Hand-over from my visit to a firm that fits out inspection robots for substations, solar parks and works yards. They don't want to build the running gear. They want a four-wheel-drive outdoor robot chassis from a catalogue, to which they add a mast, sensors and a computer. We expect to sell 200 a year, at a middle price.

**Work**
- 80 kg payload at 1 m/s, on paving, gravel and grass.
- Climb a 15° ramp fully loaded, and stay put there with the power off.
- Turn round in a passage 1.25 m wide and pass an 850 mm door.
- 90 mm clear under the body.
- Two hours of patrol on a charge.

**Payload**
- Their masts use 20 mm slotted aluminium profile with 6 mm slots and M5 nuts. They want to bolt on and shift things without drilling.
- Mounting area at least 450 x 400 mm, no higher than 420 mm.
- 12 V at 8 A for the payload. Their computers speak CAN or RS-232, and a 2.4 GHz hand radio must also drive it.

**Power and safety**
- 48 V system with 1 kW of rated drive power, below 60 V DC everywhere, because their own technicians will open it.
- The stop button must work without software.
- A dead robot must be towable.

**Surroundings**
- Rain, mud and puddles, but no immersion.
- It will hit walls at full speed and full load. Damage outside is acceptable if it can be put right with hand tools; damage to body or drives is not.
- If it tips over on a bank, the battery must stay in place.
- Two people lift it into a van, so 65 kg at most without payload.

**Our side**
We are a sheet-metal and machine shop. There is no money for moulds or press tools at this volume, and two fitters will assemble it with hand tools.

The designer's answer:

## What the wheels must do

I budget 55 kg for the chassis. With 80 kg on top, each wheel carries 135 x 9.81 / 4 = 331 N. On uneven ground a rigid body can stand on two diagonal wheels, with 662 N on each.

The ramp asks 135 x 9.81 x sin 15° = 343 N, plus about 66 N of rolling resistance at a coefficient of 0.05. On 310 mm tyres that is 409 x 0.155 / 4 = 16 N m a wheel.

## Turning in a 1.25 m passage

A steered front axle with a 500 mm wheelbase and 35° of lock turns about a point 714 mm from the rear axle's middle. Its outer tyre then sweeps a circle of over 2 m, so it loses. Four steered wheels would fit, but need four more drives. I choose skid steering: the two sides run at different speeds, and the tyre corners sweep 1.09 m.

The price is scrub. With a 500 mm wheelbase, a 610 mm track and friction of 0.7, a wheel needs 331 x 0.7 x 500/610 x 0.155 = 29 N m. A wheelbase as long as the track would need 36 N m.

I leave out suspension. At 1 m/s the pneumatic tyres take the small bumps, and a rocker would add pivots and seals. Diagonal loading is the cost of that choice.

## Four drives between two walls

Each wheel gets a 250 W, 0.8 N m servo motor and a 50:1 reducer of 90 % efficiency, giving 36 N m rated and 64 N m peak. A 40:1 reducer would run faster but give 28.8 N m, which leaves nothing over for the turn.

At its rated 3,000 rpm the motor would drive the robot at only 0.97 m/s. Motor and reducer are therefore bought for up to 3,500 rpm, and the drivers let them reach 3,200 rpm, which is 64 rpm at the wheel and 1.04 m/s. Even the ramp then takes only 16 / 45 N m x 335 rad/s = 119 W from each motor.

The axle plates leave 448 mm between them. Two 120 mm motors in line with their axles, each behind a 79 mm coupling housing, leave 25 mm apiece for a reducer. So the reducers are right-angled, and the motors lie along the body, pointing to its middle.

## Keeping wheel loads out of the gearbox

At a friction of 0.7 the worst load is 662 N upward with 464 N sideways at the ground. At the hub keyway that makes 662 x 0.0235 + 464 x 0.155 = 87 N m. The reducer's 14 mm shaft would see 325 MPa.

Each wheel therefore has its own 20 mm C45 axle, at about 140 MPa in the keyed section. C45 yields near 300 MPa, but key and press fit about double the stress for fatigue, so the axle's life has to be worked out before release, and a stronger steel taken if it is short. It runs in two 6004 bearings, 42 mm apart. The outer one takes about 3 kN, against a static rating near 5 kN. The turned 6061 bearing housing reaches into the rim, which keeps the overhang from outer bearing to tyre middle at 42 mm.

A jaw coupling joins axle and reducer. The bell housing around it has both pilots bored in one chucking, so the shafts line up without shimming. That suits the coupling's hard spider of 64 Shore D, rated 75 N m; the softer one of 98 Shore A carries 60 N m, less than the drive's 64 N m peak and the brake's 65 N m. Four M6 screws from outside clamp bearing housing, wall, 4 mm axle plate and bell together.

## Payload down the walls

A grid of tapped holes in the deck would fix the payload's positions and give rain many ways in. Instead, two long and two cross rails of 20 mm slotted profile make a 500 x 460 mm frame. The long rails stand over the side walls and screw into blind nuts there, so the payload's 785 N goes down through washers into the walls and doesn't bend the 2 mm aluminium deck.

The hull is laser-cut, folded and welded steel: 2 mm walls, a 1.5 mm floor and two 1.5 mm bulkheads. A frame of profile with panels would need a seal along every edge. Across each end an axle tie joins the two axle plates and carries the wheels' overhang. Folding and turning need no special tools at 200 a year. Of our own pieces only the rims are cast, in sand, where a pattern suffices.

## Rain and walls

The end covers and deck seat on spacers that squeeze 5 mm foam to 3.5 mm. Nuts are closed, a membrane vent under each nose evens the pressure, and each end bay has a one-way drain. The rails stand 2 mm off the deck, so water runs out under them.

At full speed the loaded robot carries 0.5 x 135 x 1.04² = 73 J. Against a post, the 25 x 1.5 mm steel bumper tube, held 280 mm apart, starts to bend at 4 x 614 mm³ x 235 MPa / 280 mm = 2.1 kN. With the drives off, 73 J takes 35 mm at that force, and there are 49 mm to the cover. Drives that keep pushing, with up to 0.93 kN of grip, make it 73 J / (2.06 - 0.93) kN = 65 mm, which is too much. A flat wall pushes straight on the bumper's feet instead. Behind each foot an 8 mm plate leads the push into a 50 x 25 mm box beam between the walls. That beam yields at about 2 x 2,660 mm³ x 235 MPa / 88 mm = 14 kN, shared by both feet.

## Power, stop and towing

A 48 V, 15 Ah lithium iron phosphate pack stands across the middle, low down. It reaches 54.8 V when full. Above 56 V each driver feeds a brake resistor. Down a smooth ramp, at a rolling coefficient of 0.02, that is (343 - 26) x 1.04 / 2 = 165 W each, or 148 W behind the reducers, against 150 W rated; their heat is to be tested.

One stop contact holds in the contactor, the drivers' torque-off inputs and the brake relay. The other carries the brakes' current. Neither path uses firmware. Each motor has a 1.3 N m spring brake, or 65 N m at the wheel. For towing, 12 V on two pins of the data socket lifts all four brakes. On the ramp the freed robot is pulled downhill with up to 343 - 26 = 317 N, so the 2 m towing lead that comes in the box has a spring-return button, rated 5 A for the brakes' 2.4 A, and frees them only while it is held.

The payload has its own 12 V, 10 A converter, so a short there leaves the controls alive. Cables pass the battery along the walls through grommets, and none crosses a moving joint. The rear cover's leads have slack to draw it 120 mm off.

## Building and opening it

The hull is welded and coated, then fitted with rivet nuts. Bearing units go in from outside, drives through the open ends. Brake resistors, drivers and battery follow, then the electronics tray slides in from the rear. Covers, wheels, deck and rails close it.

A four-screw hatch reaches the fuses, and charging is by a socket on the rear slope. Lifting out the battery means taking off payload, rails and deck. I accept that, since charging doesn't need it.

## Check against the brief

The changes required below before release are not yet in the model: it still has, for one, the 1.3 N m spring brakes.

- **Payload, 80 kg:** met for static strength by the sums above, with its centre over the middle of the frame, but missed for a sudden stop. On the 15° ramp the combined centre of mass must stay well below 250 / tan 15° = 930 mm above the ground. A stop that locks the wheels at a friction of 0.7 starts to tip it from 250 / 0.7 = 357 mm, though, and the payload only begins at 366.5 mm. So before release the spring brakes must grip more gently, still without firmware but with over 343 x 0.155 / 2 = 27 N m a wheel, as two diagonal wheels may have to hold the ramp alone; their torque and the permitted height have to be worked out together, and stopping takes longer.
- **1 m/s:** met. 64 rpm on 310 mm tyres is 1.04 m/s, and still 1 m/s if the tyres flatten until they roll at a radius of 150 mm instead of 155 mm.
- **15° ramp:** met with the present brakes; 16 of 36 N m to climb, and 13 of 65 N m to hold, or 27 on one diagonal. With gentler brakes the holding must be checked again.
- **Turning:** the space is met at 1.09 m. On even ground the rated torque covers friction up to about 0.85. Standing on one diagonal on dry paving at 0.9, the same sum asks 76 N m, above the 64 N m peak. It is too strict, though: a tyre has one grip for pushing and scrubbing together, and slips round at 662 x 0.9 x 500/789 x 0.155 = 59 N m, with 789 mm between diagonal wheels. Rolling adds 5 N m, which leaves nothing over, and the mass found below makes it 66 N m. So this turn needs stronger drives or a lighter robot before release, and is to be tested. Failing that, the buyer must be asked whether the robot may move to even ground first, as a 1.25 m passage has no room to turn while rolling.
- **Coupling:** met; rated 75 N m, against 64 N m from the drive and 65 N m from the brake.
- **Door and clearance:** met; 734 mm wide, and 105 mm under the drain valves.
- **Mounting area:** met; 500 x 460 mm at 366.5 mm.
- **48 V, 1 kW, below 60 V:** met by rating; the voltage while braking downhill, and how evenly the two resistors share the load, are to be tested.
- **Payload supply, data and radio:** met; 10 A, with CAN, RS-232 and a 2.4 GHz receiver.
- **Two hours:** to be tested. 720 Wh at about 235 W (90 for rolling, 105 for the payload, 40 for brakes and controls) gives some 3 h on level ground, less with much turning.
- **Mass:** the model's parts add up to about 60 kg, below 65 kg but over the 55 kg budgeted. The loads above rise by 4 % and must be worked out again; the first unit must be weighed.
- **Rain:** to be tested under spray.
- **Collision:** to be tested, once a stronger bumper tube, or drives that cut out on impact, keep a post off the cover. A flat wall pushes straight on the feet, where the tube can only flatten, and the nose beam may bend; if it does, the stand-offs must be made to crush. A slanting wall can meet a tyre first; that load on axle and bearings has to be worked out. Changing a bumper needs only hand tools, but the cover comes off first.
- **Tipping:** two steel straps hold the battery; to be tested.
- **Stop and towing:** the stop is met by the wiring. Towing needs a 12 V source and a hand on the lead's button, and the pull needed to turn gears and motors is to be tested.
- **Assembly:** by two fitters with hand tools, to be tried on the first unit.
- **Price:** not costed; to be done before release.

design.py (build123d, millimetres) builds the pieces and their assembly, and ends with product, the parts list, where each made piece names the folder of its shop programs. Its other words: bodies: what moves as one, the first standing still; joins: how the copies of a body hold; joints: a tree, each at 0 in the pose drawn; holds_by: the pair that keeps a setting, or hand, or load; couples: gears, screws, belts and cables; rolls: how it runs on the floor; cables: drawn only; order: each copy with the way it comes from, and how far; show: about six seconds of the product at work; along: threaded on before the wire is fixed; carries: the load of its use; yearly: how many are made in a year; spec: the ratings, loads, sizes and flows of such a product; drives: what moves each axis; tools: tool points with their payload; unit: two parts of one bought reducer or screw. Part 1 of 3:

FILE: design.py
"""Four-wheel-drive skid-steer base for outdoor inspection robots: 80 kg payload, 48 V, 1 m/s."""

import math
from itertools import product as grid

from build123d import *


# ---------------------------------------------------------------- main sizes
WHEELBASE = 500
TRACK = 610
TYRE_D = 310
AXLE_Z = TYRE_D / 2
CLEAR = {3: 3.4, 4: 4.5, 5: 5.5, 6: 6.6, 8: 9}  # ISO 273 medium clearance holes
PITCH = {3: 0.5, 4: 0.7, 5: 0.8, 6: 1, 8: 1.25}
CLINCH = {4: (5.4, 7.9), 5: (6.4, 8.7)}  # self-clinching nuts: shank, body
RIVET_HOLE, RIVET_HEAD, RIVET_HEAD_H, RIVET_DEEP, RIVET_COLLAR = 6, 9, 1, 12.7, 1.2  # closed-end rivet nut M4, once set
BLIND_NUT_L, WASHER_BORE, WASHER_D = 11.2, 5.3, 10  # blind self-clinching nut M5; washer M5
COUNTERSUNK_HEAD = 17.92  # ISO 10642 M8
SIDES = (-1, 1)

# ---------------------------------------------------------------- hull
HALF_W = 230
FLOOR_Z = 108
TOP_Z = 339
RIDGE_X = 250  # where the flat top ends
NOSE_X = 382
NOSE_LOW = 164
SLOPE = 40
CHIN = 45  # lower slope
WALL_T = 2  # sheet of walls, beams and ledges; every bend has one thickness of radius
FLANGE_W = 24
FLANGE_BACK, FLANGE_MITRE = 0.3, 0.5  # the bends stop short of a corner and the flats run on to meet; the V is welded shut and dressed, but drawn open
INSIDE = HALF_W - WALL_T
NOSE_TOP = TOP_Z - (NOSE_X - RIDGE_X) * math.tan(math.radians(SLOPE))
KEEL_X = NOSE_X - (NOSE_LOW - FLOOR_Z) / math.tan(math.radians(CHIN))
END_LINE = [(0, TOP_Z), (RIDGE_X, TOP_Z), (NOSE_X, NOSE_TOP), (NOSE_X, NOSE_LOW), (KEEL_X, FLOOR_Z)]
TOP, UPPER, NOSE, LOWER = range(4)  # the faces along END_LINE
FLOOR_T, FLOOR_LIP = 1.5, 30
BULKHEAD_X, BULKHEAD_T, BULKHEAD_TOP, BULKHEAD_LIP = 61, 1.5, TOP_Z - 4, 16
TAB_Y, TAB_W, TAB_PLAY = 120, 20, 0.3
BULKHEAD_WINDOWS = [(98, 156, 166, 62), (152, 246, 116, 76)]  # y, z, width, height
GROMMET_HOLE, GROMMET_BORE, GROMMET_OD, GROMMET_LIP = 20, 15, 25, 2
HIGH_Z, MAIN_Y, PACK_Y, LOW_Z, WALL_Y = 312, 110, 152, 126, 212  # cable ways through the bulkheads
BEAM_IN, BEAM_OUT, BEAM_LIP = 205, RIDGE_X, 16
PLATE_T, PLATE_OUT, PLATE_IN, PLATE_H, PLATE_CORNER = 4, 70, 50, 2 * (AXLE_Z - FLOOR_Z - FLOOR_T), 3  # axle plate, from the axle to the tie and toward the middle
TIE_T, TIE_LIP, TIE_GUSSET, TIE_WINDOW, TIE_WINDOW_PITCH = 1.5, 10, (90, 45), (116, 56), 138  # carries the wheels' overhang across the hull
LEDGE_L, LEDGE_W, LEDGE_LIP = 182, 46, 12
NOSE_BEAM, NOSE_BEAM_WALL, NOSE_BEAM_R, NOSE_BEAM_HOLE = (50, 25), 1.5, 3, 8  # box tube that takes a push on the bumper to both walls
LIMBER_D, BULKHEAD_LIMBER_Y = 10, 185  # notches that let water run along the floor
DRAIN_AT, DRAIN_HOLE = (150, 170), 8  # one in each end bay
SEAM_MARK = (1, 9, 0.3)  # the seam that runs on down the wall from a cover's edge: wide, long, deep; a groove and no slit, so that the wall stays tight

# ---------------------------------------------------------------- covers and deck
FOAM_T, FOAM_GAP, FOAM_W = 5, 3.5, 16  # gaskets, squeezed by 1.5 when the sheet seats on its spacers
FOAM_GRIP = 0.4  # a hole in the foam is so much smaller than its spacer, and holds it until the screw is in
HATCH_FOAM_T = 1.5  # squeezed by a third when the hatch seats on its rivet nuts
FLOAT = {4: 5.5, 5: 6.6}  # screw holes that take up the scatter of the welded hull
COVER_T = 2
SKIN = FOAM_GAP + COVER_T  # the covers' outside above the hull
SEAM_X = 227  # between deck and cover
SEAM = 0.5
COVER_CHIN = 72
VENT_WAY, VENT_D, VENT_PLAY, VENT_FLATS, VENT_H, VENT_DEEP = 25, 12, 0.2, 17, 7, 10  # membrane vent M12 x 1.5 under each nose
EDGE_SCREW_Y = 219
TOP_SCREW_Y = (-194, 0, 194)
LIP_SCREW_X, DECK_SCREW_X = 236, 217
CHIN_SCREW_Y = (-165, -55, 55, 165)
BUMPER_Z = 198
EDGE_SCREWS = [(UPPER, 86), (NOSE, NOSE_TOP - BUMPER_Z), (LOWER, 36)]  # face, way along it
DECK_T = 2
DECK_GASKET_X, DECK_GASKET_Y = BEAM_OUT - 5, (HALF_W - FLANGE_W + 2, HALF_W - 1)
DECK_Z = TOP_Z + FOAM_GAP + DECK_T
HATCH_X, HATCH_L, HATCH_W = -128, 84, 146
HATCH_PITCH = (64, 112)
HATCH_OPENING = (120, 56)  # over the fuses

# control slope: way down the slope, and y on the rear cover (which is fitted turned half round)
ANTENNAS = [(28, -145), (28, 145)]
STOP_AT, POWER_AT, GAUGE_AT = (65, -172), (125, -180), (125, -118)
DATA_AT, PAYLOAD_AT, CHARGE_AT = (45, 180), (95, 180), (145, 180)
STOP_HOLE, POWER_HOLE, SMA_HOLE, SMA_D = 22.3, 19.2, 6.5, 6.35
GAUGE_WINDOW = (9, 38)
SOCKET_FLANGE_T, SOCKET_DEEP, SOCKET_PLAY = 2.5, 22, 0.3
DATA_FLANGE, DATA_PITCH, DATA_D, DATA_H, DATA_CAP = 26, 19, 17, 7, 22
PAYLOAD_FLANGE, PAYLOAD_PITCH, PAYLOAD_D, PAYLOAD_H, PAYLOAD_CAP = 29, 22, 20, 17, 25
CHARGE_PITCH, CHARGE_D, CHARGE_H, CHARGE_CAP = 26, 16, 12, 20
WHIP_HINGE, WHIP_L, WHIP_LEAN = 26, 77, 7

# ---------------------------------------------------------------- rails: 20 x 20 profile, slot 6
RAIL = 20
RAIL_SLOT, RAIL_LIP, RAIL_UNDER, RAIL_CORE, RAIL_WEB, RAIL_BORE, RAIL_R = 6.2, 1.8, 11, 7.8, 1.5, 4.2, 1.5
RAIL_L = 2 * RIDGE_X
RAIL_Y = HALF_W - RAIL / 2
RAIL_GAP, RAIL_WASHER_D = 2, 15  # the frame stands on washers, so rain runs off the deck under it
RAIL_Z = DECK_Z + RAIL_GAP + RAIL / 2
CROSS_X = 182
CROSS_L = 2 * HALF_W - 2 * RAIL
RAIL_SCREW_X = (-205, -75, 75, 205)
RAIL_SINK_D, RAIL_SINK = 9, 11.2  # the heads lie below the slot's floor, and nuts slide over them
CORNER_LEG, CORNER_T, CORNER_HOLE = 28, 3, 18

# ---------------------------------------------------------------- bumpers
TUBE_D, TUBE_WALL = 25, 1.5
BUMPER_X, BUMPER_KNEE, BUMPER_SWEEP, BUMPER_LEG, BUMPER_R = 449, 200, 45, 65, 40
STANDOFF_Y = 140
COVER_X = NOSE_X + SKIN
STANDOFF_REACH = BUMPER_X - COVER_X
STANDOFF_L = STANDOFF_REACH - 7
PLUG_D, PLUG_L, PLUG_CHAMFER, PLUG_SUNK = 21.8, 14, 1, 3.2
O_RING_BORE, O_RING_CORD = 8, 4  # between plug and cover, squeezed by a fifth
BACKING_L, BACKING_H, BACKING_T, BACKING_SINK = 40, 50, 8, 18.5  # lies between the cover and the nose beam
NOSE_BEAM_X = NOSE_X + FOAM_GAP - BACKING_T - NOSE_BEAM[0] / 2

# ---------------------------------------------------------------- wheel: r, and z outward from the tyre's middle
RIM_D, RIM_W, RIM_WALL = 165, 120, 3.5
BEAD_D, BEAD_W = 152, 108  # 6 x 4.25 inch rim
WELL_D, WELL_Z = 126, 31
WEB_IN, WEB_OUT, RIM_BORE = -2, 8, 52
WHEEL_PCD = 86
SLOT_R, SLOT_W, SLOT_ARC = 43, 12, 46
VALVE_HOLE, VALVE_FOOT = 11.5, 19  # TR412 snap-in valve
VALVE_SEAT_D, VALVE_SEAT_T = 20, 2.8  # flat for its foot on the tyre's side, and the wall that is left there
SEAT_Z = WELL_Z + (BEAD_D - WELL_D) / 2
DISH_R, THROAT_R, CONE_STEP = BEAD_D / 2 - RIM_WALL, WELL_D / 2 - RIM_WALL, RIM_WALL * math.tan(math.pi / 8)
RIM_BED = [(RIM_D / 2, RIM_W / 2, 2), (RIM_D / 2, BEAD_W / 2, 2), (BEAD_D / 2, BEAD_W / 2, 3), (BEAD_D / 2, SEAT_Z, 3), (WELL_D / 2, WELL_Z, 3)]
RIM_DISH = [(THROAT_R, WELL_Z + CONE_STEP, 3), (DISH_R, SEAT_Z + CONE_STEP, 2), (DISH_R, RIM_W / 2, 6)]
RIM_WEB = [(THROAT_R, WEB_IN, 2), (RIM_BORE / 2 + 0.5, WEB_IN), (RIM_BORE / 2, WEB_IN + 0.5), (RIM_BORE / 2, WEB_OUT - 0.5), (RIM_BORE / 2 + 0.5, WEB_OUT), (THROAT_R, WEB_OUT, 4)]
VALVE_AT = Location(((WELL_D + BEAD_D) / 4, 0, (WELL_Z + SEAT_Z) / 2), (0, -45, 0)) * Pos(Z=RIM_WALL)  # opposite the middle of the well's flank
TYRE_W, TREAD_R, TREAD_DEEP, TREAD_PITCHES, CASING_T, BEAD_STRETCH = 124, 80, 10, 13, 5, 1.6
TYRE_RIB = 1  # mould seam round the crown, and a ring round each shoulder

# ---------------------------------------------------------------- axle: places are measured outward from the robot's middle
BEARING_D, BEARING_OD, BEARING_W = 20, 42, 12  # 6004
BEARING_Y = (215, 257)
SPACER_L = BEARING_Y[1] - BEARING_Y[0] - BEARING_W
INNER_SPACER, OUTER_SPACER, SPACER_CHAMFER = (20.2, 25), (38, 41.9), 0.3  # bore, outside
COLLAR_Y = BEARING_Y[1] + BEARING_W
SEAL_D, SEAL_OD, SEAL_W, SEAL_LAND = 25, 40, 7, 1.5  # DIN 3760
GASKET_T, GASKET_GAP, GASKET_BORE, HOUSING_LAND_D = 1, 0.8, 81, 80  # the flange bears on its land; the gasket lies round that, outside the screws
HOUSING_Y, HOUSING_L, HOUSING_D, SHOULDER_D = 210, 68, 52, 37
HOUSING_FLANGE_D, HOUSING_FLANGE_T, HOUSING_PCD = 88, 8, 70
HOUSING_FLANGE_Z = HALF_W - HOUSING_Y
BELL_BORE = 57  # H7: the housing's spigot passes wall and axle plate, and centres the bell
SPIGOT_D, HOUSING_HOLE, WALL_HOLE = BELL_BORE - 0.03, BELL_BORE + 0.3, BELL_BORE + 1
BORE_CLIP_D, BORE_CLIP_T, BORE_CLIP_SLOT = 44.5, 1.75, 1.85  # DIN 472
SHAFT_CLIP_D, SHAFT_CLIP_T, SHAFT_CLIP_SLOT = 19, 1.2, 1.3  # DIN 471
AXLE_Y, AXLE_L = 182, 122
JOURNAL_D, WAIST_D, HUB_SEAT_D, STUB_D, STUB_L = 20.01, 19.6, 20.02, 17.97, 26  # k6, relief, n6, g6
END_TAP, END_DRILL = 20, 26
KEY_W, KEY_L, KEY_SINK, KEY_RISE = 6, 20, 3.5, 2.8  # DIN 6885
HUB_Y, HUB_L, HUB_BOSS_D, HUB_FLANGE_T, HUB_LOBE, HUB_FILLET = 279, 26, 34, 8, 11, 3
HUB_FACE = TRACK / 2 + WEB_IN - HUB_Y
HUB_PILOT_D = RIM_BORE - 0.1
CAP_D, CAP_T, CAP_SINK_D, CAP_SINK, CAP_CHAMFER = 51, 7, 14.5, 2.4, 0.5

# ---------------------------------------------------------------- drive: 60 mm frame, pilot 50, bolt circle 70, shaft 14
FRAME, FRAME_PILOT, FRAME_PCD, FRAME_SHAFT, FRAME_FLANGE = 60, 50, 70, 14, 8
RATIO, MOTOR_NM, MOTOR_PEAK_NM, MOTOR_RPM, EFFICIENCY = 50, 0.8, 1.42, 3200, 0.9  # the drivers hold the peak to the reducer's 64 N m, and the speed to 3200 rpm
REDUCER_BEND, REDUCER_INPUT, REDUCER_SHAFT_L, REDUCER_SHOULDER = 78, 60, 35, 5
MOTOR_L, MOTOR_SHAFT_L, MOTOR_LEADS = 120, 30, (55, 110, 86)  # phases, encoder, brake
REDUCER_KEY_W, REDUCER_KEY_L, REDUCER_KEY_SINK, REDUCER_KEY_RISE, REDUCER_KEY_Z = 5, 25, 3, 2.3, 19
COUPLING_D, COUPLING_HUB, COUPLING_GAP, SPIDER_W, SPIDER_BORE = 55, 20, 18, 14, 27
COUPLING_END = AXLE_Y + STUB_L  # each hub is pushed home against the shoulder of its shaft
COUPLING_Y = COUPLING_END - 2 * COUPLING_HUB - COUPLING_GAP
REDUCER_Y = COUPLING_Y - REDUCER_SHOULDER
KEY_Y = (COUPLING_END - 12, HUB_Y + 12.5)
BELL_L = INSIDE - PLATE_T - REDUCER_Y
BELL_D, BELL_WAIST, BELL_FOOT_T, BELL_FLANGE_T, BELL_PILOT_T = 84, 61, 7, 11, 4
BELL_SCREW_WAY, BELL_KEY_WAY = 9.5, 10  # for the reducer's screws, and for the key of a set screw

# ---------------------------------------------------------------- electrics
FLOOR_TOP = FLOOR_Z + FLOOR_T
PAD_L, PAD_W, PAD_CORNER, PAD_T, PAD_GAP = 320, 20, 2, 6, 4.5
GUIDE_L, GUIDE_W, GUIDE_T, GUIDE_LEAD, GUIDE_Y = 170, 20, 4, 60, 78  # strips that lead the pack in and stop it fore and aft, with 1 of play on each side
BATTERY, HANDLE = (112, 340, 140), (25, 130, 36, 2.5)  # webbing: wide, long, high, thick
BATTERY_Z = FLOOR_TOP + PAD_GAP
BATTERY_TOP = BATTERY_Z + BATTERY[2]
BATTERY_PORTS = {"Battery plug": -MAIN_Y, "Charge plug": -PACK_Y, "Switch plug": PACK_Y}
STRAP_X, STRAP_T, STRAP_STUD_Y, STRAP_END = 35, 1.5, 185, 194
DRIVER, DRIVER_Z, DRIVER_BASE, DRIVER_PITCH = (150, 97, 31), 258, 3, (110, 112)
DRIVER_PORTS, DRIVER_PORT_UP = (-34, -8, 26), 17  # motor, encoder, supply or bus
RESISTOR_X, RESISTOR, RESISTOR_EARS, RESISTOR_EAR_T, RESISTOR_LEAD_Z = 200, (187, 40, 20), 203, 1.5, 15
TRAY_X, TRAY_L, TRAY_W, TRAY_T, TRAY_LIP, TRAY_Z = -205, 194, 400, 2, 20, 214
TRAY_TOP = TRAY_Z + TRAY_T
TRAY_SCREW_X, TRAY_SCREW_Y = (TRAY_X - 78, TRAY_X + 78), 191
EAR_T, EAR_W = 3, 12
FUSE_AT, FUSE_BOX, FUSE_EARS, FUSE_PORT_Y = (-152, 0), (64, 110, 26), 122, 42
FUSE_PORTS = (("Contactor plug", -11, -1), ("Battery plug", 5, -1), ("Supply plug", 21, -1), ("Gauge plug", -24, 1), ("Feed plug", -5, 1), ("Supply plug", 21, 1), ("Feed plug", -24, -1))  # x, side
CONTACTOR_AT, CONTACTOR, CONTACTOR_EARS, CONTACTOR_POLES = (-160, -112), (40, 44), 54, 20
CONVERTERS_AT, CONVERTER_BOX, CONVERTER_EARS = ((-168, 112), (-246, -112)), (74, 58, 24), 86  # controller and brakes; payload
CONVERTER_PORTS = {"Feed plug": (20, 0), "Output plug": (-20, 0)}
RECEIVER_AT, RECEIVER_BOX, RECEIVER_EARS = (-262, 100), (36, 50, 14), 48
RECEIVER_PORTS = ((0, -14), (-10, 6), (-10, 18))  # controller, two antennas
CONNECTOR_AT, CONNECTOR_BOX, CONNECTOR_EARS, CONNECTOR_ROWS, CONNECTOR_PITCH = (-286, 0), (22, 60, 16), 72, (-4.5, 6), 7  # rows: the cover's plug, the hull's leads
PANEL_LEADS = ("charge", "payload", "data", "stop", "release", "gauge", "switch")  # side by side along y
BOARD_AT, BOARD, BOARD_T, BOARD_PITCH, BOARD_HOLE, BOARD_POST, POST_D = (-232, 0), (84, 130), 1.6, (74, 120), 3.2, 8, 4.2
BOARD_Z = TRAY_Z + BOARD_POST
HEADERS = {"XH": (2.5, 5.8, 10), "VH": (3.96, 8.5, 16.5)}  # JST header with its plug: pitch, width, height
VH_PIN_HOLE = 1.7
BOARD_PLUGS = {  # x, y, family, ways
    "J1": (34, 25, "VH", 2), "J2": (-34, 29, "VH", 4), "J3": (34, -45, "XH", 2), "J4": (34, 12, "XH", 4), "J5": (34, -20, "XH", 4), "J6": (-34, -14, "XH", 3), "J7": (-34, -41, "XH", 5),
    "J9": (34, 43, "XH", 8), "J10": (-34, 47, "VH", 3),
}
PLUGS = {  # each kind of circuit has a housing of its own: width, length, height; poles, rows; amperes
    "Battery plug": ((9, 17, 20), 2, 1, 60), "Contactor plug": ((12, 19, 20), 2, 1, 60), "Supply plug": ((8, 16, 18), 2, 1, 30), "Motor plug": ((8, 22, 18), 3, 1, 30), "Resistor plug": ((9, 11, 14), 2, 1, 15),
    "Encoder plug": ((6, 18, 12), 10, 2, 2), "Bus plug": ((7, 9, 12), 4, 2, 3), "Feed plug": ((5, 10, 14), 2, 1, 15), "Output plug": ((6, 13, 14), 2, 1, 13), "Charge plug": ((7, 15, 16), 2, 1, 20),
    "Switch plug": ((4.5, 8, 10), 2, 1, 3), "Gauge plug": ((5, 6, 10), 2, 1, 2), "Coil plug": ((6, 7, 10), 2, 1, 3), "Receiver plug": ((4, 9, 12), 3, 1, 2), "Panel plug": ((10, 52, 16), 20, 2, 13),
}
PLUG_SINK, PLUG_GRIP, SOCKET_WALL = 6, 0.06, 1.2
CLIP_T, CLIP_W, CLIP_REACH = 1.2, 10, 8

UP = (Align.CENTER, Align.CENTER, Align.MIN)
DOWN = (Align.CENTER, Align.CENTER, Align.MAX)


# ================================================================ sketch helpers
def outline(corners):
    """A face through corners (u, v) or (u, v, radius)."""
    with BuildSketch(mode=Mode.PRIVATE) as face:
        points = [c[:2] for c in corners]
        turning = sum(a[0] * b[1] - a[1] * b[0] for a, b in zip(points, points[1:] + points[:1]))
        Polygon(*(points if turning > 0 else points[::-1]), align=None)
        for u, v, radius in (c for c in corners if len(c) == 3):
            fillet(face.vertices().sort_by_distance((u, v, 0))[0], radius)
    return face.sketch


def beside(line, way):
    """The line that runs at that distance to the left of a line of points."""
    normals = [Vector(a[1] - b[1], b[0] - a[0]).normalized() for a, b in zip(line, line[1:])]
    mitres = [normals[0], *((a + b) / (1 + a.dot(b)) for a, b in zip(normals, normals[1:])), normals[-1]]
    return [(p[0] + way * m.X, p[1] + way * m.Y) for p, m in zip(line, mitres)]


def folded(line, t):
    """The section of a sheet of thickness t that lies to the left of the line, bent to a radius of t inside."""
    other = beside(line, t)
    left = [(b[0] - a[0]) * (c[1] - b[1]) > (b[1] - a[1]) * (c[0] - b[0]) for a, b, c in zip(line, line[1:], line[2:])]
    near = [(*p, 2 * t if turn else t) for p, turn in zip(line[1:], left)]
    far = [(*p, t if turn else 2 * t) for p, turn in zip(other[1:], left)]
    return outline([line[0], *near, line[-1], other[-1], *far[::-1], other[0]])


def flipped(corners):
    """The same corners on the other side of the middle plane, in the opposite order."""
    return [(c[0], -c[1], *c[2:]) for c in corners[::-1]]


def square(pitch):
    """The four places of a rectangular hole pattern."""
    return [(a * pitch[0] / 2, b * pitch[1] / 2) for a, b in grid(SIDES, SIDES)]


def ring(diameter, count=4, first=45):
    """The places on a bolt circle."""
    return [(diameter / 2 * math.cos(a), diameter / 2 * math.sin(a)) for a in (math.radians(first + 360 * k / count) for k in range(count))]


def on_end(face, way, y=0, lift=0):
    """A place on a face of the hull's front end: x runs down the face, z stands out of it."""
    (ax, az), (bx, bz) = END_LINE[face], END_LINE[face + 1]
    along = Vector(bx - ax, 0, bz - az).normalized()
    out = Vector(-along.Z, 0, along.X)
    return Plane(Vector(ax, y, az) + along * way + out * lift, x_dir=along, z_dir=out).location


def on_panel(at):
    return on_end(UPPER, *at, SKIN)


def end_line(start, stop):
    """END_LINE from one (face, way) to another."""
    ends = [on_end(*end).position for end in (start, stop)]
    return [(ends[0].X, ends[0].Z), *END_LINE[start[0] + 1:stop[0] + 1], (ends[1].X, ends[1].Z)]


def edge_screws(lift, sides=SIDES):
    return [on_end(face, way, side * EDGE_SCREW_Y, lift) for side in sides for face, way in EDGE_SCREWS]


def chin_screws(lift):
    return [on_end(LOWER, COVER_CHIN - FOAM_W / 2, y, lift) for y in CHIN_SCREW_Y]


def top_screws(x, lift):
    return [on_end(TOP, x, y, lift) for y in TOP_SCREW_Y]


def cover_screws(lift):
    return edge_screws(lift) + top_screws(LIP_SCREW_X, lift) + chin_screws(lift)


SOCKET_SCREWS = [(DATA_AT, square((DATA_PITCH, DATA_PITCH))), (PAYLOAD_AT, square((PAYLOAD_PITCH, PAYLOAD_PITCH))), (CHARGE_AT, ring(CHARGE_PITCH, 2, 0))]
DECK_SCREWS = [(side * DECK_SCREW_X, y) for side in SIDES for y in TOP_SCREW_Y]
RAIL_SCREWS = [(x, side * RAIL_Y) for side in SIDES for x in RAIL_SCREW_X]
HATCH_SCREWS = [(HATCH_X + x, y) for x, y in square(HATCH_PITCH)]
STRAP_STUDS = square((2 * STRAP_X, 2 * STRAP_STUD_Y))
TRAY_SCREWS = [(x, side * TRAY_SCREW_Y) for side in SIDES for x in TRAY_SCREW_X]
BOARD_HOLES = square(BOARD_PITCH) + [(side * BOARD_PITCH[0] / 2, 0) for side in SIDES]
BOARD_POSTS = [(BOARD_AT[0] + x, BOARD_AT[1] + y) for x, y in BOARD_HOLES]
EARS = [(FUSE_AT, FUSE_EARS, 90), (CONTACTOR_AT, CONTACTOR_EARS, 0), *[(at, CONVERTER_EARS, 0) for at in CONVERTERS_AT], (RECEIVER_AT, RECEIVER_EARS, 0), (CONNECTOR_AT, CONNECTOR_EARS, 90)]
UNIT_SCREWS = [(at[0] + x, at[1] + y) for at, ears, turn in EARS for x, y in ring(ears, 2, turn)]
RESISTOR_STUDS = [(a * (RESISTOR_X + b * RESISTOR_EARS / 2), 0) for a, b in grid(SIDES, SIDES)]
DRAINS = [(side * DRAIN_AT[0], side * DRAIN_AT[1]) for side in SIDES]
HOUSING_SCREWS = ring(HOUSING_PCD, 4, 0)
SUPPLY_D, LEAD_D = 8, 6  # cables
FLOOR_CLIP_STUD = (0, WALL_Y - SUPPLY_D / 2 - CLIP_REACH)
SEAM_MARKS = [(side * SEAM_X, TOP_Z - 2 * WALL_T - 0.5 - SEAM_MARK[1] / 2) for side in SIDES]


# ================================================================ hull
def make_side_wall():
    """The left wall, with a flange turned in along every edge but the lowest."""
    bend = 2 * WALL_T
    edge = [(-x, z) for x, z in END_LINE[:0:-1]] + END_LINE[1:]
    root = beside(edge, -bend)
    foot = KEEL_X - bend / math.sin(math.radians(CHIN))
    with BuildPart() as wall:
        with BuildSketch(Plane.XZ.offset(-HALF_W)):
            add(outline([(-foot, FLOOR_Z), *root[1:-1], (foot, FLOOR_Z)]))
            with Locations(*[(side * WHEELBASE / 2, AXLE_Z) for side in SIDES]):
                Circle(WALL_HOLE / 2, mode=Mode.SUBTRACT)
                with Locations(*HOUSING_SCREWS):
                    Circle(CLEAR[6] / 2, mode=Mode.SUBTRACT)
        extrude(amount=WALL_T)
        with BuildSketch(Plane.XZ.offset(-HALF_W)):
            with Locations(*SEAM_MARKS):
                Rectangle(*SEAM_MARK[:2])
        extrude(amount=SEAM_MARK[2], mode=Mode.SUBTRACT)
        for a, b in zip(root, root[1:]):
            run = Vector(b[0] - a[0], 0, b[1] - a[1])
            corner = Plane((a[0], HALF_W, a[1]), x_dir=(0, 1, 0), z_dir=run)
            with BuildSketch(corner.offset(FLANGE_BACK)):
                add(folded([(0, 0), (0, bend), (-FLANGE_W, bend)], WALL_T))
            extrude(amount=run.length - 2 * FLANGE_BACK)
            before, after = (-FLANGE_BACK if end in (root[0], root[-1]) else FLANGE_MITRE for end in (a, b))
            with Locations(corner.location * Pos(-FLANGE_W, bend, -before)):
                Box(FLANGE_W - bend - 1, WALL_T, before + run.length + after, align=(Align.MIN, Align.MAX, Align.MIN))
        with Locations(*edge_screws(0, [1]), *[Rot(Z=180) * place for place in edge_screws(0, [-1])]):
            Hole(RIVET_HOLE / 2, WALL_T)
        with Locations(*[(x, RAIL_Y, TOP_Z) for x in RAIL_SCREW_X]):
            Hole(CLINCH[5][0] / 2, WALL_T)
    return wall.part


def make_floor_pan():
    lip = (KEEL_X + FLOOR_LIP * math.cos(math.radians(CHIN)), FLOOR_Z + FLOOR_LIP * math.sin(math.radians(CHIN)))
    notch_x = KEEL_X - FLOOR_T
    with BuildPart() as pan:
        with BuildSketch(Plane.XZ):
            add(folded([(-lip[0], lip[1]), (-KEEL_X, FLOOR_Z), (KEEL_X, FLOOR_Z), lip], FLOOR_T))
        extrude(amount=HALF_W - FLANGE_W - SEAM, both=True)  # the lips lie between the walls' flanges
        with Locations((0, 0, FLOOR_Z)):
            Box(2 * notch_x, 2 * INSIDE, FLOOR_T, align=UP)
        with BuildSketch(Plane.XY.offset(FLOOR_Z)):
            with Locations(*square((2 * BULKHEAD_X + BULKHEAD_T, 2 * TAB_Y))):
                Rectangle(BULKHEAD_T + TAB_PLAY, TAB_W + TAB_PLAY)
            with Locations(*STRAP_STUDS):
                Circle(5 / 2)
            with Locations(FLOOR_CLIP_STUD, *RESISTOR_STUDS):
                Circle(4 / 2)
            with Locations(*DRAINS):
                Circle(DRAIN_HOLE / 2)
        extrude(amount=FLOOR_T, mode=Mode.SUBTRACT)
        with Locations(*chin_screws(0), *[Rot(Z=180) * place for place in chin_screws(0)]):
            Hole(RIVET_HOLE / 2, FLOOR_T)
    return pan.part


def make_bulkhead():
    """Its face toward the battery lies on x = 0."""
    shoulder = BULKHEAD_TOP - 4 * BULKHEAD_T
    with BuildPart() as bulkhead:
        with BuildSketch(Plane.XZ):
            add(folded([(BULKHEAD_LIP, BULKHEAD_TOP), (0, BULKHEAD_TOP), (0, shoulder)], BULKHEAD_T))
        extrude(amount=HALF_W - FLANGE_W, both=True)
        with BuildSketch(Plane.YZ):
            with Locations((0, FLOOR_TOP)):
                Rectangle(2 * INSIDE, shoulder - FLOOR_TOP, align=(Align.CENTER, Align.MIN))
            with Locations(*[(side * TAB_Y, FLOOR_TOP) for side in SIDES]):
                Rectangle(TAB_W, FLOOR_T, align=(Align.CENTER, Align.MAX))
            for side, (y, z, width, height) in grid(SIDES, BULKHEAD_WINDOWS):
                with Locations((side * y, z)):
                    RectangleRounded(width, height, 12, mode=Mode.SUBTRACT)
            with Locations(*[(side * y, z) for side in SIDES for y, z in ((MAIN_Y, HIGH_Z), (PACK_Y, HIGH_Z), (WALL_Y, HIGH_Z), (WALL_Y, LOW_Z))]):
                Circle(GROMMET_HOLE / 2, mode=Mode.SUBTRACT)
            with Locations(*[(y, DRIVER_Z + z) for y, z in square(DRIVER_PITCH)]):
                Circle(4 / 2, mode=Mode.SUBTRACT)
            with Locations(*[(side * BULKHEAD_LIMBER_Y, FLOOR_TOP) for side in SIDES]):
                Circle(LIMBER_D / 2, mode=Mode.SUBTRACT)
        extrude(amount=BULKHEAD_T)
    return bulkhead.part


def make_top_beam():
    """Lies flush between the walls' flanges; its lip runs on under them to the walls."""
    foot = TOP_Z - BEAM_LIP
    with BuildPart() as beam:
        with BuildSketch(Plane.XZ):
            add(folded([(BEAM_OUT, foot), (BEAM_OUT, TOP_Z), (BEAM_IN, TOP_Z)], WALL_T))
        extrude(amount=HALF_W - FLANGE_W, both=True)
        with Locations((BEAM_OUT, 0, foot)):
            Box(WALL_T, 2 * INSIDE, BEAM_LIP - 3 * WALL_T, align=(Align.MAX, Align.CENTER, Align.MIN))
        with Locations(*top_screws(DECK_SCREW_X, 0), *top_screws(LIP_SCREW_X, 0)):
            Hole(RIVET_HOLE / 2, WALL_T)
    return beam.part


def make_nose_beam():
    """Lies along y; a hole at each end clears the tail of a rivet nut and vents the tube."""
    with BuildPart() as beam:
        with BuildSketch(Plane.XZ):
            RectangleRounded(*NOSE_BEAM, NOSE_BEAM_R)
            offset(amount=-NOSE_BEAM_WALL, mode=Mode.SUBTRACT)
        extrude(amount=INSIDE, both=True)
        with Locations(*NOSE_BEAM_HOLES):
            Hole(NOSE_BEAM_HOLE / 2, NOSE_BEAM_WALL)
    return beam.part


NOSE_BEAM_HOLES = [Location((NOSE_BEAM[0] / 2, side * EDGE_SCREW_Y, 0), (0, 90, 0)) for side in SIDES]


def make_axle_plate():
    with BuildPart() as plate:
        with BuildSketch():
            with Locations(((PLATE_IN - PLATE_OUT) / 2, 0)):
                RectangleRounded(PLATE_IN + PLATE_OUT, PLATE_H, PLATE_CORNER)
            Circle(HOUSING_HOLE / 2, mode=Mode.SUBTRACT)
            with Locations(*HOUSING_SCREWS):
                Circle(CLEAR[6] / 2, mode=Mode.SUBTRACT)
        extrude(amount=PLATE_T)
    return plate.part


def make_axle_tie():
    """Stands on the floor against two axle plates, its inner face on x = 0; the lip widens into a gusset on top of each plate."""
    reach, wide = TIE_GUSSET
    plan = [(TIE_T, INSIDE), (-reach, INSIDE), (-reach, INSIDE - 2 * PLATE_T), (-TIE_LIP, INSIDE - wide, 10)]
    with BuildPart() as tie:
        with BuildSketch(Plane.XZ):
            add(folded([(-reach, PLATE_H), (0, PLATE_H), (0, 0)], TIE_T))
        extrude(amount=INSIDE, both=True)
        with BuildSketch():
            add(outline(plan + flipped(plan)))
        extrude(amount=PLATE_H + TIE_T, mode=Mode.INTERSECT)
        with BuildSketch(Plane.YZ):
            with Locations((0, PLATE_H / 2)), GridLocations(TIE_WINDOW_PITCH, 0, 3, 1):
                RectangleRounded(*TIE_WINDOW, 12)
            with GridLocations(TIE_WINDOW_PITCH, 0, 2, 1):
                Circle(LIMBER_D / 2)
        extrude(amount=TIE_T, mode=Mode.SUBTRACT)
    return tie.part


def make_tray_ledge():
    """Its back lies on y = 0 and its top on z = 0."""
    with BuildPart() as ledge:
        with BuildSketch(Plane.YZ):
            add(folded([(0, -LEDGE_LIP), (0, 0), (-LEDGE_W, 0)], WALL_T))
        extrude(amount=LEDGE_L / 2, both=True)
        with Locations(*[(x - TRAY_X, TRAY_SCREW_Y - INSIDE) for x in TRAY_SCREW_X]):
            Hole(CLINCH[5][0] / 2, WALL_T)
    return ledge.part


# ================================================================ covers, deck and gaskets
def make_front_cover():
    with BuildPart() as cover:
        with BuildSketch(Plane.XZ):
            add(folded(beside(end_line((TOP, SEAM_X + SEAM), (LOWER, COVER_CHIN)), FOAM_GAP), COVER_T))
        extrude(amount=HALF_W, both=True)
        with Locations(*cover_screws(SKIN)):
            Hole(FLOAT[4] / 2, COVER_T)
        with Locations(*[on_end(NOSE, NOSE_TOP - BUMPER_Z, side * STANDOFF_Y, SKIN) for side in SIDES]):
            Hole(CLEAR[8] / 2, COVER_T)
        with Locations(on_end(LOWER, VENT_WAY, 0, SKIN)):
            Hole((VENT_D + VENT_PLAY) / 2, COVER_T)
    return cover.part


def make_rear_cover():
    holes = [(STOP_AT, STOP_HOLE), (POWER_AT, POWER_HOLE), (DATA_AT, DATA_D + SOCKET_PLAY), (PAYLOAD_AT, PAYLOAD_D + SOCKET_PLAY), (CHARGE_AT, CHARGE_D + SOCKET_PLAY), *[(at, SMA_HOLE) for at in ANTENNAS]]
    with BuildPart() as cover:
        add(make_front_cover())
        with BuildSketch(Plane(on_panel((0, 0)))):
            for at, diameter in holes:
                with Locations(at):
                    Circle(diameter / 2)
            with Locations(GAUGE_AT):
                Rectangle(*GAUGE_WINDOW)
            for at, screws in SOCKET_SCREWS:
                with Locations(at), Locations(*screws):
                    Circle(CLEAR[3] / 2)
        extrude(amount=-COVER_T, mode=Mode.SUBTRACT)
    return cover.part


def make_edge_gasket():
    """Foam tape from the deck's gasket over the ridge and down a wall's flanges."""
    with BuildPart() as gasket:
        with BuildSketch(Plane.XZ):
            add(folded(end_line((TOP, DECK_GASKET_X), (LOWER, COVER_CHIN)), FOAM_T))
        extrude(amount=FOAM_W / 2, both=True)
        with Locations(*[on_end(face, way, 0, FOAM_T) for face, way in EDGE_SCREWS]):
            Hole((RIVET_HEAD - FOAM_GRIP) / 2, FOAM_T)
    return gasket.part


def make_chin_gasket():
    """Foam tape along the floor's lip, butted against both edge gaskets."""
    with BuildPart() as gasket:
        with BuildSketch():
            Rectangle(FOAM_W, 2 * EDGE_SCREW_Y - FOAM_W)
            with Locations(*[(0, y) for y in CHIN_SCREW_Y]):
                Circle((RIVET_HEAD - FOAM_GRIP) / 2, mode=Mode.SUBTRACT)
        extrude(amount=FOAM_T)
    return gasket.part


def make_deck():
    with BuildPart() as deck:
        with BuildSketch():
            RectangleRounded(2 * SEAM_X, 2 * HALF_W, 1)
            with Locations((HATCH_X, 0)):
                SlotOverall(*HATCH_OPENING, rotation=90, mode=Mode.SUBTRACT)
            for places, diameter in ((DECK_SCREWS, FLOAT[4]), (RAIL_SCREWS, FLOAT[5]), (HATCH_SCREWS, RIVET_HOLE)):
                with Locations(*places):
                    Circle(diameter / 2, mode=Mode.SUBTRACT)
        extrude(amount=DECK_T)
    return deck.part


def make_deck_gasket():
    with BuildPart() as gasket:
        with BuildSketch():
            RectangleRounded(2 * DECK_GASKET_X, 2 * DECK_GASKET_Y[1], 0.5)
            RectangleRounded(2 * BEAM_IN + 8, 2 * DECK_GASKET_Y[0], 4, mode=Mode.SUBTRACT)
            with Locations(*DECK_SCREWS, *[(side * LIP_SCREW_X, y) for side in SIDES for y in TOP_SCREW_Y]):
                Circle((RIVET_HEAD - FOAM_GRIP) / 2, mode=Mode.SUBTRACT)
            with Locations(*RAIL_SCREWS):
                Circle((WASHER_D - FOAM_GRIP) / 2, mode=Mode.SUBTRACT)
        extrude(amount=FOAM_T)
    return gasket.part


def make_hatch():
    with BuildPart() as hatch:
        with BuildSketch():
            RectangleRounded(HATCH_L, HATCH_W, 3)
            with Locations(*square(HATCH_PITCH)):
                Circle(CLEAR[4] / 2, mode=Mode.SUBTRACT)
        extrude(amount=DECK_T)
    return hatch.part


def make_hatch_gasket():
    with BuildPart() as gasket:
        with BuildSketch():
            RectangleRounded(HATCH_L - 1, HATCH_W - 1, 3)
            SlotOverall(*HATCH_OPENING, rotation=90, mode=Mode.SUBTRACT)
            with Locations(*square(HATCH_PITCH)):
                Circle(RIVET_HEAD / 2, mode=Mode.SUBTRACT)
        extrude(amount=HATCH_FOAM_T)
    return gasket.part


def make_vent():
    """The membrane lies under the cap; z = 0 is the cover's outside."""
    with BuildPart() as vent:
        with BuildSketch():
            RegularPolygon(VENT_FLATS / 2, 6, major_radius=False)
        extrude(amount=VENT_H / 2)
        Cylinder(VENT_FLATS / 2 - 0.5, VENT_H, align=UP)
        fillet(vent.edges().sort_by(Axis.Z)[-1], 1.5)
        Cylinder(VENT_D / 2, VENT_DEEP, align=DOWN)
        Cylinder(VENT_D / 2 - 2.5, VENT_DEEP, align=DOWN, mode=Mode.SUBTRACT)
    return vent.part


def make_drain_valve():
    """A grommet whose slit lips open outward only; z = 0 is the floor's underside."""
    neck = DRAIN_HOLE / 2
    with BuildPart() as valve:
        with BuildSketch(Plane.XZ):
            add(outline([(0, -2.5), (neck + 1, -2.5), (neck + 2.5, 0), (neck, 0), (neck, FLOOR_T), (neck + 0.7, FLOOR_T), (neck - 0.3, FLOOR_T + 1), (neck - 1.5, FLOOR_T + 1), (neck - 1.5, 0), (0, -1.7)]))
        revolve(axis=Axis.Z)
    return valve.part


# ================================================================ rails
def rail_section():
    face, core, web = RAIL / 2, RAIL_CORE / 2, RAIL_WEB / math.sqrt(2)
    half = [(face, RAIL_SLOT / 2), (face - RAIL_LIP, RAIL_SLOT / 2), (face - RAIL_LIP, RAIL_UNDER / 2), (RAIL_UNDER / 2 + web, RAIL_UNDER / 2), (core, core - web)]
    slot = outline(half + flipped(half))
    with BuildSketch(mode=Mode.PRIVATE) as section:
        RectangleRounded(RAIL, RAIL, RAIL_R)
        with PolarLocations(0, 4):
            add(slot, mode=Mode.SUBTRACT)
        Circle(RAIL_BORE / 2, mode=Mode.SUBTRACT)
    return section.sketch


def make_long_rail():
    with BuildPart() as rail:
        with BuildSketch(Plane.YZ):
            add(rail_section())
        extrude(amount=RAIL_L / 2, both=True)
        with Locations(*[(x, 0, RAIL / 2) for x in RAIL_SCREW_X]):
            CounterBoreHole(CLEAR[5] / 2, RAIL_SINK_D / 2, RAIL_SINK)
    return rail.part


def make_cross_rail():
    with BuildPart() as rail:
        with BuildSketch(Plane.YZ):
            add(rail_section())
        extrude(amount=CROSS_L / 2, both=True)
    return rail.part


def make_corner_bracket():
    """Die-cast 2028 gusset; its corner stands on the z axis."""
    with BuildPart() as bracket:
        with BuildSketch():
            Polygon((0, 0), (CORNER_LEG, 0), (CORNER_LEG, CORNER_T + 1), (CORNER_T + 1, CORNER_LEG), (0, CORNER_LEG), align=None)
        extrude(amount=RAIL / 2 - 0.3, both=True)
        with Locations((CORNER_T, CORNER_T, 0)):
            Box(CORNER_LEG, CORNER_LEG, RAIL - 5, align=(Align.MIN, Align.MIN, Align.CENTER), mode=Mode.SUBTRACT)
        with Locations(*CORNER_SEATS):
            Hole(CLEAR[5] / 2, CORNER_T)
    return bracket.part


CORNER_SEATS = [Plane((CORNER_HOLE, CORNER_T, 0), x_dir=(1, 0, 0), z_dir=(0, 1, 0)).location, Plane((CORNER_T, CORNER_HOLE, 0), x_dir=(0, 1, 0), z_dir=(1, 0, 0)).location]


def make_hammer_nut():
    with BuildPart() as nut:
        with BuildSketch(Plane.YZ):
            Polygon((-5, 0), (-5, -2.1), (-4, -3.1), (4, -3.1), (5, -2.1), (5, 0), align=None)
        extrude(amount=2.9, both=True)
        Box(5.8, 5.8, 1.3, align=UP)
        Hole(5 / 2)
    return nut.part


# ================================================================ bumpers
BUMPER_END = (-BUMPER_LEG * math.sin(math.radians(BUMPER_SWEEP)), BUMPER_KNEE + BUMPER_LEG * math.cos(math.radians(BUMPER_SWEEP)))


def bumper_end(side):
    return Plane((BUMPER_END[0], side * BUMPER_END[1], 0), x_dir=(0, 0, 1), z_dir=(BUMPER_END[0], side * (BUMPER_END[1] - BUMPER_KNEE), 0))


def make_bumper_tube():
    with BuildPart() as tube:
        with BuildLine() as path:
            FilletPolyline((BUMPER_END[0], -BUMPER_END[1]), (0, -BUMPER_KNEE), (0, BUMPER_KNEE), BUMPER_END, radius=BUMPER_R)
        with BuildSketch(bumper_end(-1)):
            Circle(TUBE_D / 2)
            Circle(TUBE_D / 2 - TUBE_WALL, mode=Mode.SUBTRACT)
        sweep(path=path.line)
    return tube.part


def make_stand_off():
    with BuildPart() as tube:
        with BuildSketch(Plane.YZ):
            Circle(TUBE_D / 2)
            Circle(TUBE_D / 2 - TUBE_WALL, mode=Mode.SUBTRACT)
        extrude(amount=STANDOFF_L)
        with Locations((STANDOFF_REACH, 0, 0)):
            Cylinder(TUBE_D / 2, 2 * TUBE_D, mode=Mode.SUBTRACT)  # saddle for the bumper
    return tube.part


def make_threaded_plug():
    with BuildPart() as plug:
        Cylinder(PLUG_D / 2, PLUG_L, align=UP)
        chamfer(plug.edges().filter_by(GeomType.CIRCLE), PLUG_CHAMFER)
        Hole(8 / 2)  # M8
    return plug.part


def make_backing_plate():
    """z = 0 lies against the cover; the bolt's head is sunk in the face that bears on the nose beam."""
    with BuildPart() as plate:
        Box(BACKING_H, BACKING_L, BACKING_T, align=UP)
        with Locations((0, 0, BACKING_T)):
            CounterSinkHole(CLEAR[8] / 2, BACKING_SINK / 2, counter_sink_angle=90)
    return plate.part


def make_tube_cap():
    bore = TUBE_D / 2 - TUBE_WALL
    with BuildPart() as cap:
        Cylinder(TUBE_D / 2, 4, align=UP)
        fillet(cap.edges().sort_by(Axis.Z)[-1], 2.5)
        Cylinder(bore - 1.2, 13, align=DOWN)
        with Locations(*[(0, 0, -z) for z in (3, 6, 9, 11.5)]):
            Cylinder(bore + 0.04, 0.9)  # ribs, bent back as they lie in the tube; free they are 0.6 higher
        Cylinder(bore - 2.8, 13, align=DOWN, mode=Mode.SUBTRACT)
    return cap.part


# ================================================================ wheel
def make_rim():
    with BuildPart() as rim:
        with BuildSketch(Plane.XZ):
            add(outline(RIM_DISH + RIM_BED + flipped(RIM_BED) + flipped(RIM_DISH) + RIM_WEB))
        revolve(axis=Axis.Z)
        with BuildSketch(Plane.XY.offset(WEB_IN)):
            for middle in (0, 120, 240):
                SlotArc(Edge.make_circle(SLOT_R, start_angle=middle - SLOT_ARC / 2, end_angle=middle + SLOT_ARC / 2), SLOT_W)
            with Locations(*ring(WHEEL_PCD, 3, 60)):
                Circle(CLEAR[8] / 2)
        extrude(amount=WEB_OUT - WEB_IN, mode=Mode.SUBTRACT)
        with Locations(VALVE_AT):
            Hole(VALVE_HOLE / 2, RIM_WALL + 1)
        with Locations(VALVE_AT * Pos(Z=-VALVE_SEAT_T)):
            Cylinder(VALVE_SEAT_D / 2, VALVE_SEAT_D / 2, align=DOWN, mode=Mode.SUBTRACT)
    return rim.part


def crowned(heel, crown, shoulder):
    """A tyre's section: up the side through the heel's points, round the shoulder and over the crown."""
    with BuildSketch(mode=Mode.PRIVATE) as section:
        with BuildLine():
            for points in (heel, flipped(heel)[::-1]):
                Polyline(*points[:-2])
                side = ThreePointArc(*points[-3:])
                TangentArc(points[-1], (shoulder[0], math.copysign(shoulder[1], points[0][1])), tangent=side % 1)
            ThreePointArc(shoulder, (crown, 0), flipped([shoulder])[0])
            Line(heel[0], flipped(heel)[-1])
        make_face()
    return section.sketch


def on_tread(lean, turn=0):
    """The plane that touches the tread so many degrees from its middle: x runs round the tyre, y across it."""
    return Plane(Rot(Z=turn) * Pos(X=TYRE_D / 2 - TREAD_R) * Rot(Y=-lean) * Pos(X=TREAD_R) * Plane.YZ.location)


def make_tyre():
    """Tubeless snow and mud tyre: crosses on the crown, pairs of blocks between them, ribs down the shoulders."""
    crown, side, bead, pitch = TYRE_D / 2, TYRE_W / 2 - 1, BEAD_D / 2 - BEAD_STRETCH, 360 / TREAD_PITCHES
    floor = crown - TREAD_DEEP
    casing = crowned([(bead, BEAD_W / 2 - 3), (bead + 4.6, BEAD_W / 2), (RIM_D / 2 + 1, BEAD_W / 2), (102, side), (122, side - 6)], floor, (floor - 7, 33))
    lining = crowned([(bead - 1, SEAT_Z + 2), (RIM_D / 2 + 1, SEAT_Z + 2), (102, side - CASING_T), (119, side - 5 - CASING_T)], floor - CASING_T, (floor - 6.5 - CASING_T, 31))
    chevron = [(1.5, 0), (7, -18), (16, -16), (11, 0), (16, 16), (7, 18)]
    block = [(2.5, -7), (13, -6), (12, 7), (3, 6)]
    rib = [(3, -10), (12, -9), (10, 11), (3.5, 11)]
    saddle = [(-14, -12), (0, -6), (14, -12), (10, 11), (-10, 11)]
    mark = [(-5.5, -7), (5.5, -7), (3, 8), (-3, 8)]
    with BuildPart() as lugs:
        for a in SIDES:
            with BuildSketch(on_tread(0)):
                add(outline([(a * u, v) for u, v in chevron]))
            extrude(amount=-TREAD_DEEP - 3)
        Cylinder(crown - 0.05, TYRE_W, mode=Mode.INTERSECT)
        for b, (corners, lean, turn) in grid(SIDES, ((saddle, 29, 0), (block, 11, pitch / 2), (rib, 31, pitch / 2))):
            with BuildSketch(on_tread(b * lean, turn)):
                for a in (1,) if corners == saddle else SIDES:
                    add(outline([(a * u, b * v) for u, v in corners]))
            extrude(amount=-TREAD_DEEP - 8)
        for b, turn in grid(SIDES, (0, pitch / 2)):
            with BuildSketch(Plane(Rot(Z=turn) * Location((121, 0, b * (side - 2)), (0, -b * 68, 0)) * Plane.YZ.location)):
                add(outline([(u, b * v) for u, v in mark]))  # on the side walls
            extrude(amount=-TREAD_DEEP)
    with BuildPart() as tyre:
        with BuildSketch(Plane.XZ):
            add(casing)
            with Locations((floor, 0), *[casing.wire().closest_points((131, b * side))[0] for b in SIDES]):
                Circle(TYRE_RIB)
        revolve(axis=Axis.Z)
        with PolarLocations(0, TREAD_PITCHES, pitch / 4):
            add(lugs.part, clean=False)
        with BuildSketch(Plane.XZ):
            add(lining)
        revolve(axis=Axis.Z, clean=False, mode=Mode.SUBTRACT)
    return tyre.part


def make_valve():
    """Snap-in valve with its cap; z = 0 is the rim's face."""
    neck, foot = VALVE_HOLE / 2, VALVE_FOOT / 2
    with BuildPart() as valve:
        with BuildSketch(Plane.XZ):
            add(outline([(0, -VALVE_SEAT_T - 4), (foot - 1.5, -VALVE_SEAT_T - 4), (foot, -VALVE_SEAT_T), (neck, -VALVE_SEAT_T), (neck, 0), (7, 0), (7, 2), (4.2, 9), (4.2, 12), (4.8, 12), (4.8, 22, 1.5), (0, 22)]))
        revolve(axis=Axis.Z)
    return valve.part


def hub_outline(stock=0):
    with BuildSketch(mode=Mode.PRIVATE) as flange:
        RegularPolygon(WHEEL_PCD / 2, 3, rotation=60)
        offset(amount=HUB_LOBE + stock)
    return flange.sketch


def make_hub():
    flange = HUB_FACE - HUB_FLANGE_T
    with BuildPart() as hub:
        with BuildSketch(Plane.XZ):
            add(outline(HUB_PROFILE))
        revolve(axis=Axis.Z)
        with BuildSketch():
            add(hub_outline())
        extrude(amount=HUB_L, mode=Mode.INTERSECT)
        with Locations(*[(x, y, flange) for x, y in ring(WHEEL_PCD, 3, 60)]):
            Cylinder(8 / 2, HUB_FLANGE_T, align=UP, mode=Mode.SUBTRACT)  # M8
        Box(BEARING_D / 2 + KEY_RISE, KEY_W, HUB_L, align=(Align.MIN, Align.CENTER, Align.MIN), mode=Mode.SUBTRACT)
    return hub.part


HUB_BLANK_R = WHEEL_PCD / 2 + HUB_LOBE + 0.5

HUB_PROFILE = [(BEARING_D / 2, 0.8), (BEARING_D / 2 + 0.8, 0), (HUB_BOSS_D / 2 - 0.5, 0), (HUB_BOSS_D / 2, 0.5), (HUB_BOSS_D / 2, HUB_FACE - HUB_FLANGE_T, HUB_FILLET), (HUB_BLANK_R, HUB_FACE - HUB_FLANGE_T),
               (HUB_BLANK_R, HUB_FACE), (HUB_PILOT_D / 2, HUB_FACE), (HUB_PILOT_D / 2, HUB_L - 0.4), (HUB_PILOT_D / 2 - 0.4, HUB_L), (BEARING_D / 2 + 0.5, HUB_L), (BEARING_D / 2, HUB_L - 0.5)]


def make_hub_cap():
    with BuildPart() as cap:
        Cylinder(CAP_D / 2, CAP_T, align=UP)
        chamfer(cap.edges().sort_by(Axis.Z)[-1], CAP_CHAMFER)
        with Locations((0, 0, CAP_T)):
            CounterBoreHole(CLEAR[8] / 2, CAP_SINK_D / 2, CAP_SINK)
    return cap.part


# ================================================================ axle and bearing housing
def axle_profile(stock=0):
    """Corners (r, z) from the coupling's end to the wheel's; stock is left on the faces that are ground."""
    stub, waist = STUB_D / 2, WAIST_D / 2
    journal, collar, seat = JOURNAL_D / 2 + stock, SEAL_D / 2 + stock, HUB_SEAT_D / 2 + stock
    inner, outer, shoulder, hub = (y - AXLE_Y for y in (BEARING_Y[0] + BEARING_W, BEARING_Y[1], COLLAR_Y, HUB_Y))
    return [(stub - 0.8, 0), (stub, 0.8), (stub, STUB_L), (JOURNAL_D / 2 - 0.3, STUB_L), (journal, STUB_L + 1), (journal, inner + 1), (waist, inner + 3), (waist, outer - 3), (journal, outer - 1), (journal, shoulder),
            (collar - 0.7, shoulder), (collar, shoulder + 1.5), (collar, hub - 0.3), (collar - 0.3, hub), (seat, hub), (seat, AXLE_L - 0.8 - stock), (HUB_SEAT_D / 2 - 0.8, AXLE_L)]


def drill_point(d):
    return d / 2 * math.tan(math.radians(20))


def make_axle():
    core = 6.8 / 2  # M8
    tapped = [(8 / 2, AXLE_L), (8 / 2, AXLE_L - END_TAP), (core, AXLE_L - END_TAP), (core, AXLE_L - END_DRILL), (0, AXLE_L - END_DRILL - drill_point(2 * core)), (0, 0)]
    with BuildPart() as axle:
        with BuildSketch(Plane.XZ):
            add(outline(axle_profile() + tapped))
            with Locations((SHAFT_CLIP_D / 2, BEARING_Y[0] - AXLE_Y)):
                Rectangle(2, SHAFT_CLIP_SLOT, align=(Align.MIN, Align.MAX), mode=Mode.SUBTRACT)
        revolve(axis=Axis.Z)
        for floor, y in zip(KEY_FLOORS, KEY_Y):
            with BuildSketch(Plane.YZ.offset(floor)):
                with Locations((0, y - AXLE_Y)):
                    SlotOverall(KEY_L, KEY_W, rotation=90)
            extrude(amount=KEY_W, mode=Mode.SUBTRACT)
    return axle.part


KEY_FLOORS = (round(STUB_D) / 2 - KEY_SINK, BEARING_D / 2 - KEY_SINK)
HOUSING_SHOULDER = COLLAR_Y - HOUSING_Y
HOUSING_OUTSIDE = [(SPIGOT_D / 2 - 0.8, 0), (SPIGOT_D / 2, 0.8), (SPIGOT_D / 2, HOUSING_FLANGE_Z), (HOUSING_LAND_D / 2, HOUSING_FLANGE_Z), (HOUSING_LAND_D / 2, HOUSING_FLANGE_Z + GASKET_GAP),
                   (HOUSING_FLANGE_D / 2 - 0.2, HOUSING_FLANGE_Z + GASKET_GAP), (HOUSING_FLANGE_D / 2, HOUSING_FLANGE_Z + GASKET_GAP + 0.2),
                   (HOUSING_FLANGE_D / 2, HOUSING_FLANGE_Z + HOUSING_FLANGE_T - 0.5), (HOUSING_FLANGE_D / 2 - 0.5, HOUSING_FLANGE_Z + HOUSING_FLANGE_T), (HOUSING_D / 2, HOUSING_FLANGE_Z + HOUSING_FLANGE_T, 3),
                   (HOUSING_D / 2, HOUSING_L - 1), (HOUSING_D / 2 - 1, HOUSING_L)]
HOUSING_BORE = [(BEARING_OD / 2 + 0.5, 0), (BEARING_OD / 2, 1), (BEARING_OD / 2, HOUSING_SHOULDER), (SHOULDER_D / 2, HOUSING_SHOULDER), (SHOULDER_D / 2, HOUSING_SHOULDER + SEAL_LAND),
                (SEAL_OD / 2, HOUSING_SHOULDER + SEAL_LAND), (SEAL_OD / 2, HOUSING_L - 1), (SEAL_OD / 2 + 0.35, HOUSING_L)]


def make_bearing_housing():
    with BuildPart() as housing:
        with BuildSketch(Plane.XZ):
            add(outline(HOUSING_OUTSIDE + HOUSING_BORE[::-1]))
            with Locations((BORE_CLIP_D / 2, BEARING_Y[0] - HOUSING_Y)):
                Rectangle(2, BORE_CLIP_SLOT, align=(Align.MAX, Align.MAX), mode=Mode.SUBTRACT)
        revolve(axis=Axis.Z)
        with Locations(*HOUSING_SCREWS):
            Hole(CLEAR[6] / 2)
    return housing.part


def spacer(bore, outside):
    with BuildPart() as sleeve:
        Cylinder(outside / 2, SPACER_L, align=UP)
        chamfer(sleeve.edges().filter_by(GeomType.CIRCLE), SPACER_CHAMFER)
        Hole(bore / 2)
    return sleeve.part


def make_inner_spacer():
    return spacer(*INNER_SPACER)


def make_outer_spacer():
    return spacer(*OUTER_SPACER)


def make_housing_gasket():
    with BuildPart() as gasket:
        with BuildSketch():
            Circle(HOUSING_FLANGE_D / 2)
            Circle(GASKET_BORE / 2, mode=Mode.SUBTRACT)
        extrude(amount=GASKET_T)
    return gasket.part


BELL_OUTSIDE = [(BELL_D / 2 - 0.5, 0), (BELL_D / 2, 0.5), (BELL_D / 2, BELL_FOOT_T), (BELL_WAIST / 2, BELL_FOOT_T), (BELL_WAIST / 2, BELL_L - BELL_FLANGE_T), (BELL_D / 2, BELL_L - BELL_FLANGE_T),
                (BELL_D / 2, BELL_L - 0.5), (BELL_D / 2 - 0.5, BELL_L)]
BELL_INSIDE = [(BELL_BORE / 2 + 0.8, BELL_L), (BELL_BORE / 2, BELL_L - 0.8), (BELL_BORE / 2, BELL_PILOT_T), (FRAME_PILOT / 2, BELL_PILOT_T), (FRAME_PILOT / 2, 0.5), (FRAME_PILOT / 2 + 0.5, 0)]
BELL_KEY_WAYS = [Location((0, side * BELL_WAIST / 2, REDUCER_SHOULDER + COUPLING_HUB / 2), (-90 * side, 0, 0)) for side in SIDES]


def make_bell_housing():
    """Holds the reducer in line with the axle, and guards the coupling: the reducer's pilot enters at z = 0, the bearing housing's spigot at the other end."""
    with BuildPart() as bell:
        with BuildSketch(Plane.XZ):
            add(outline(BELL_OUTSIDE + BELL_INSIDE))
        revolve(axis=Axis.Z)
        with Locations(Pos(Z=BELL_L)):
            with Locations(*ring(FRAME_PCD)):
                CounterBoreHole(CLEAR[5] / 2, BELL_SCREW_WAY / 2, BELL_FLANGE_T + 1)
            with Locations(*HOUSING_SCREWS):
                Hole(6 / 2, BELL_FLANGE_T)  # M6
        with Locations(*BELL_KEY_WAYS):
            Hole(BELL_KEY_WAY / 2, 5)
    return bell.part
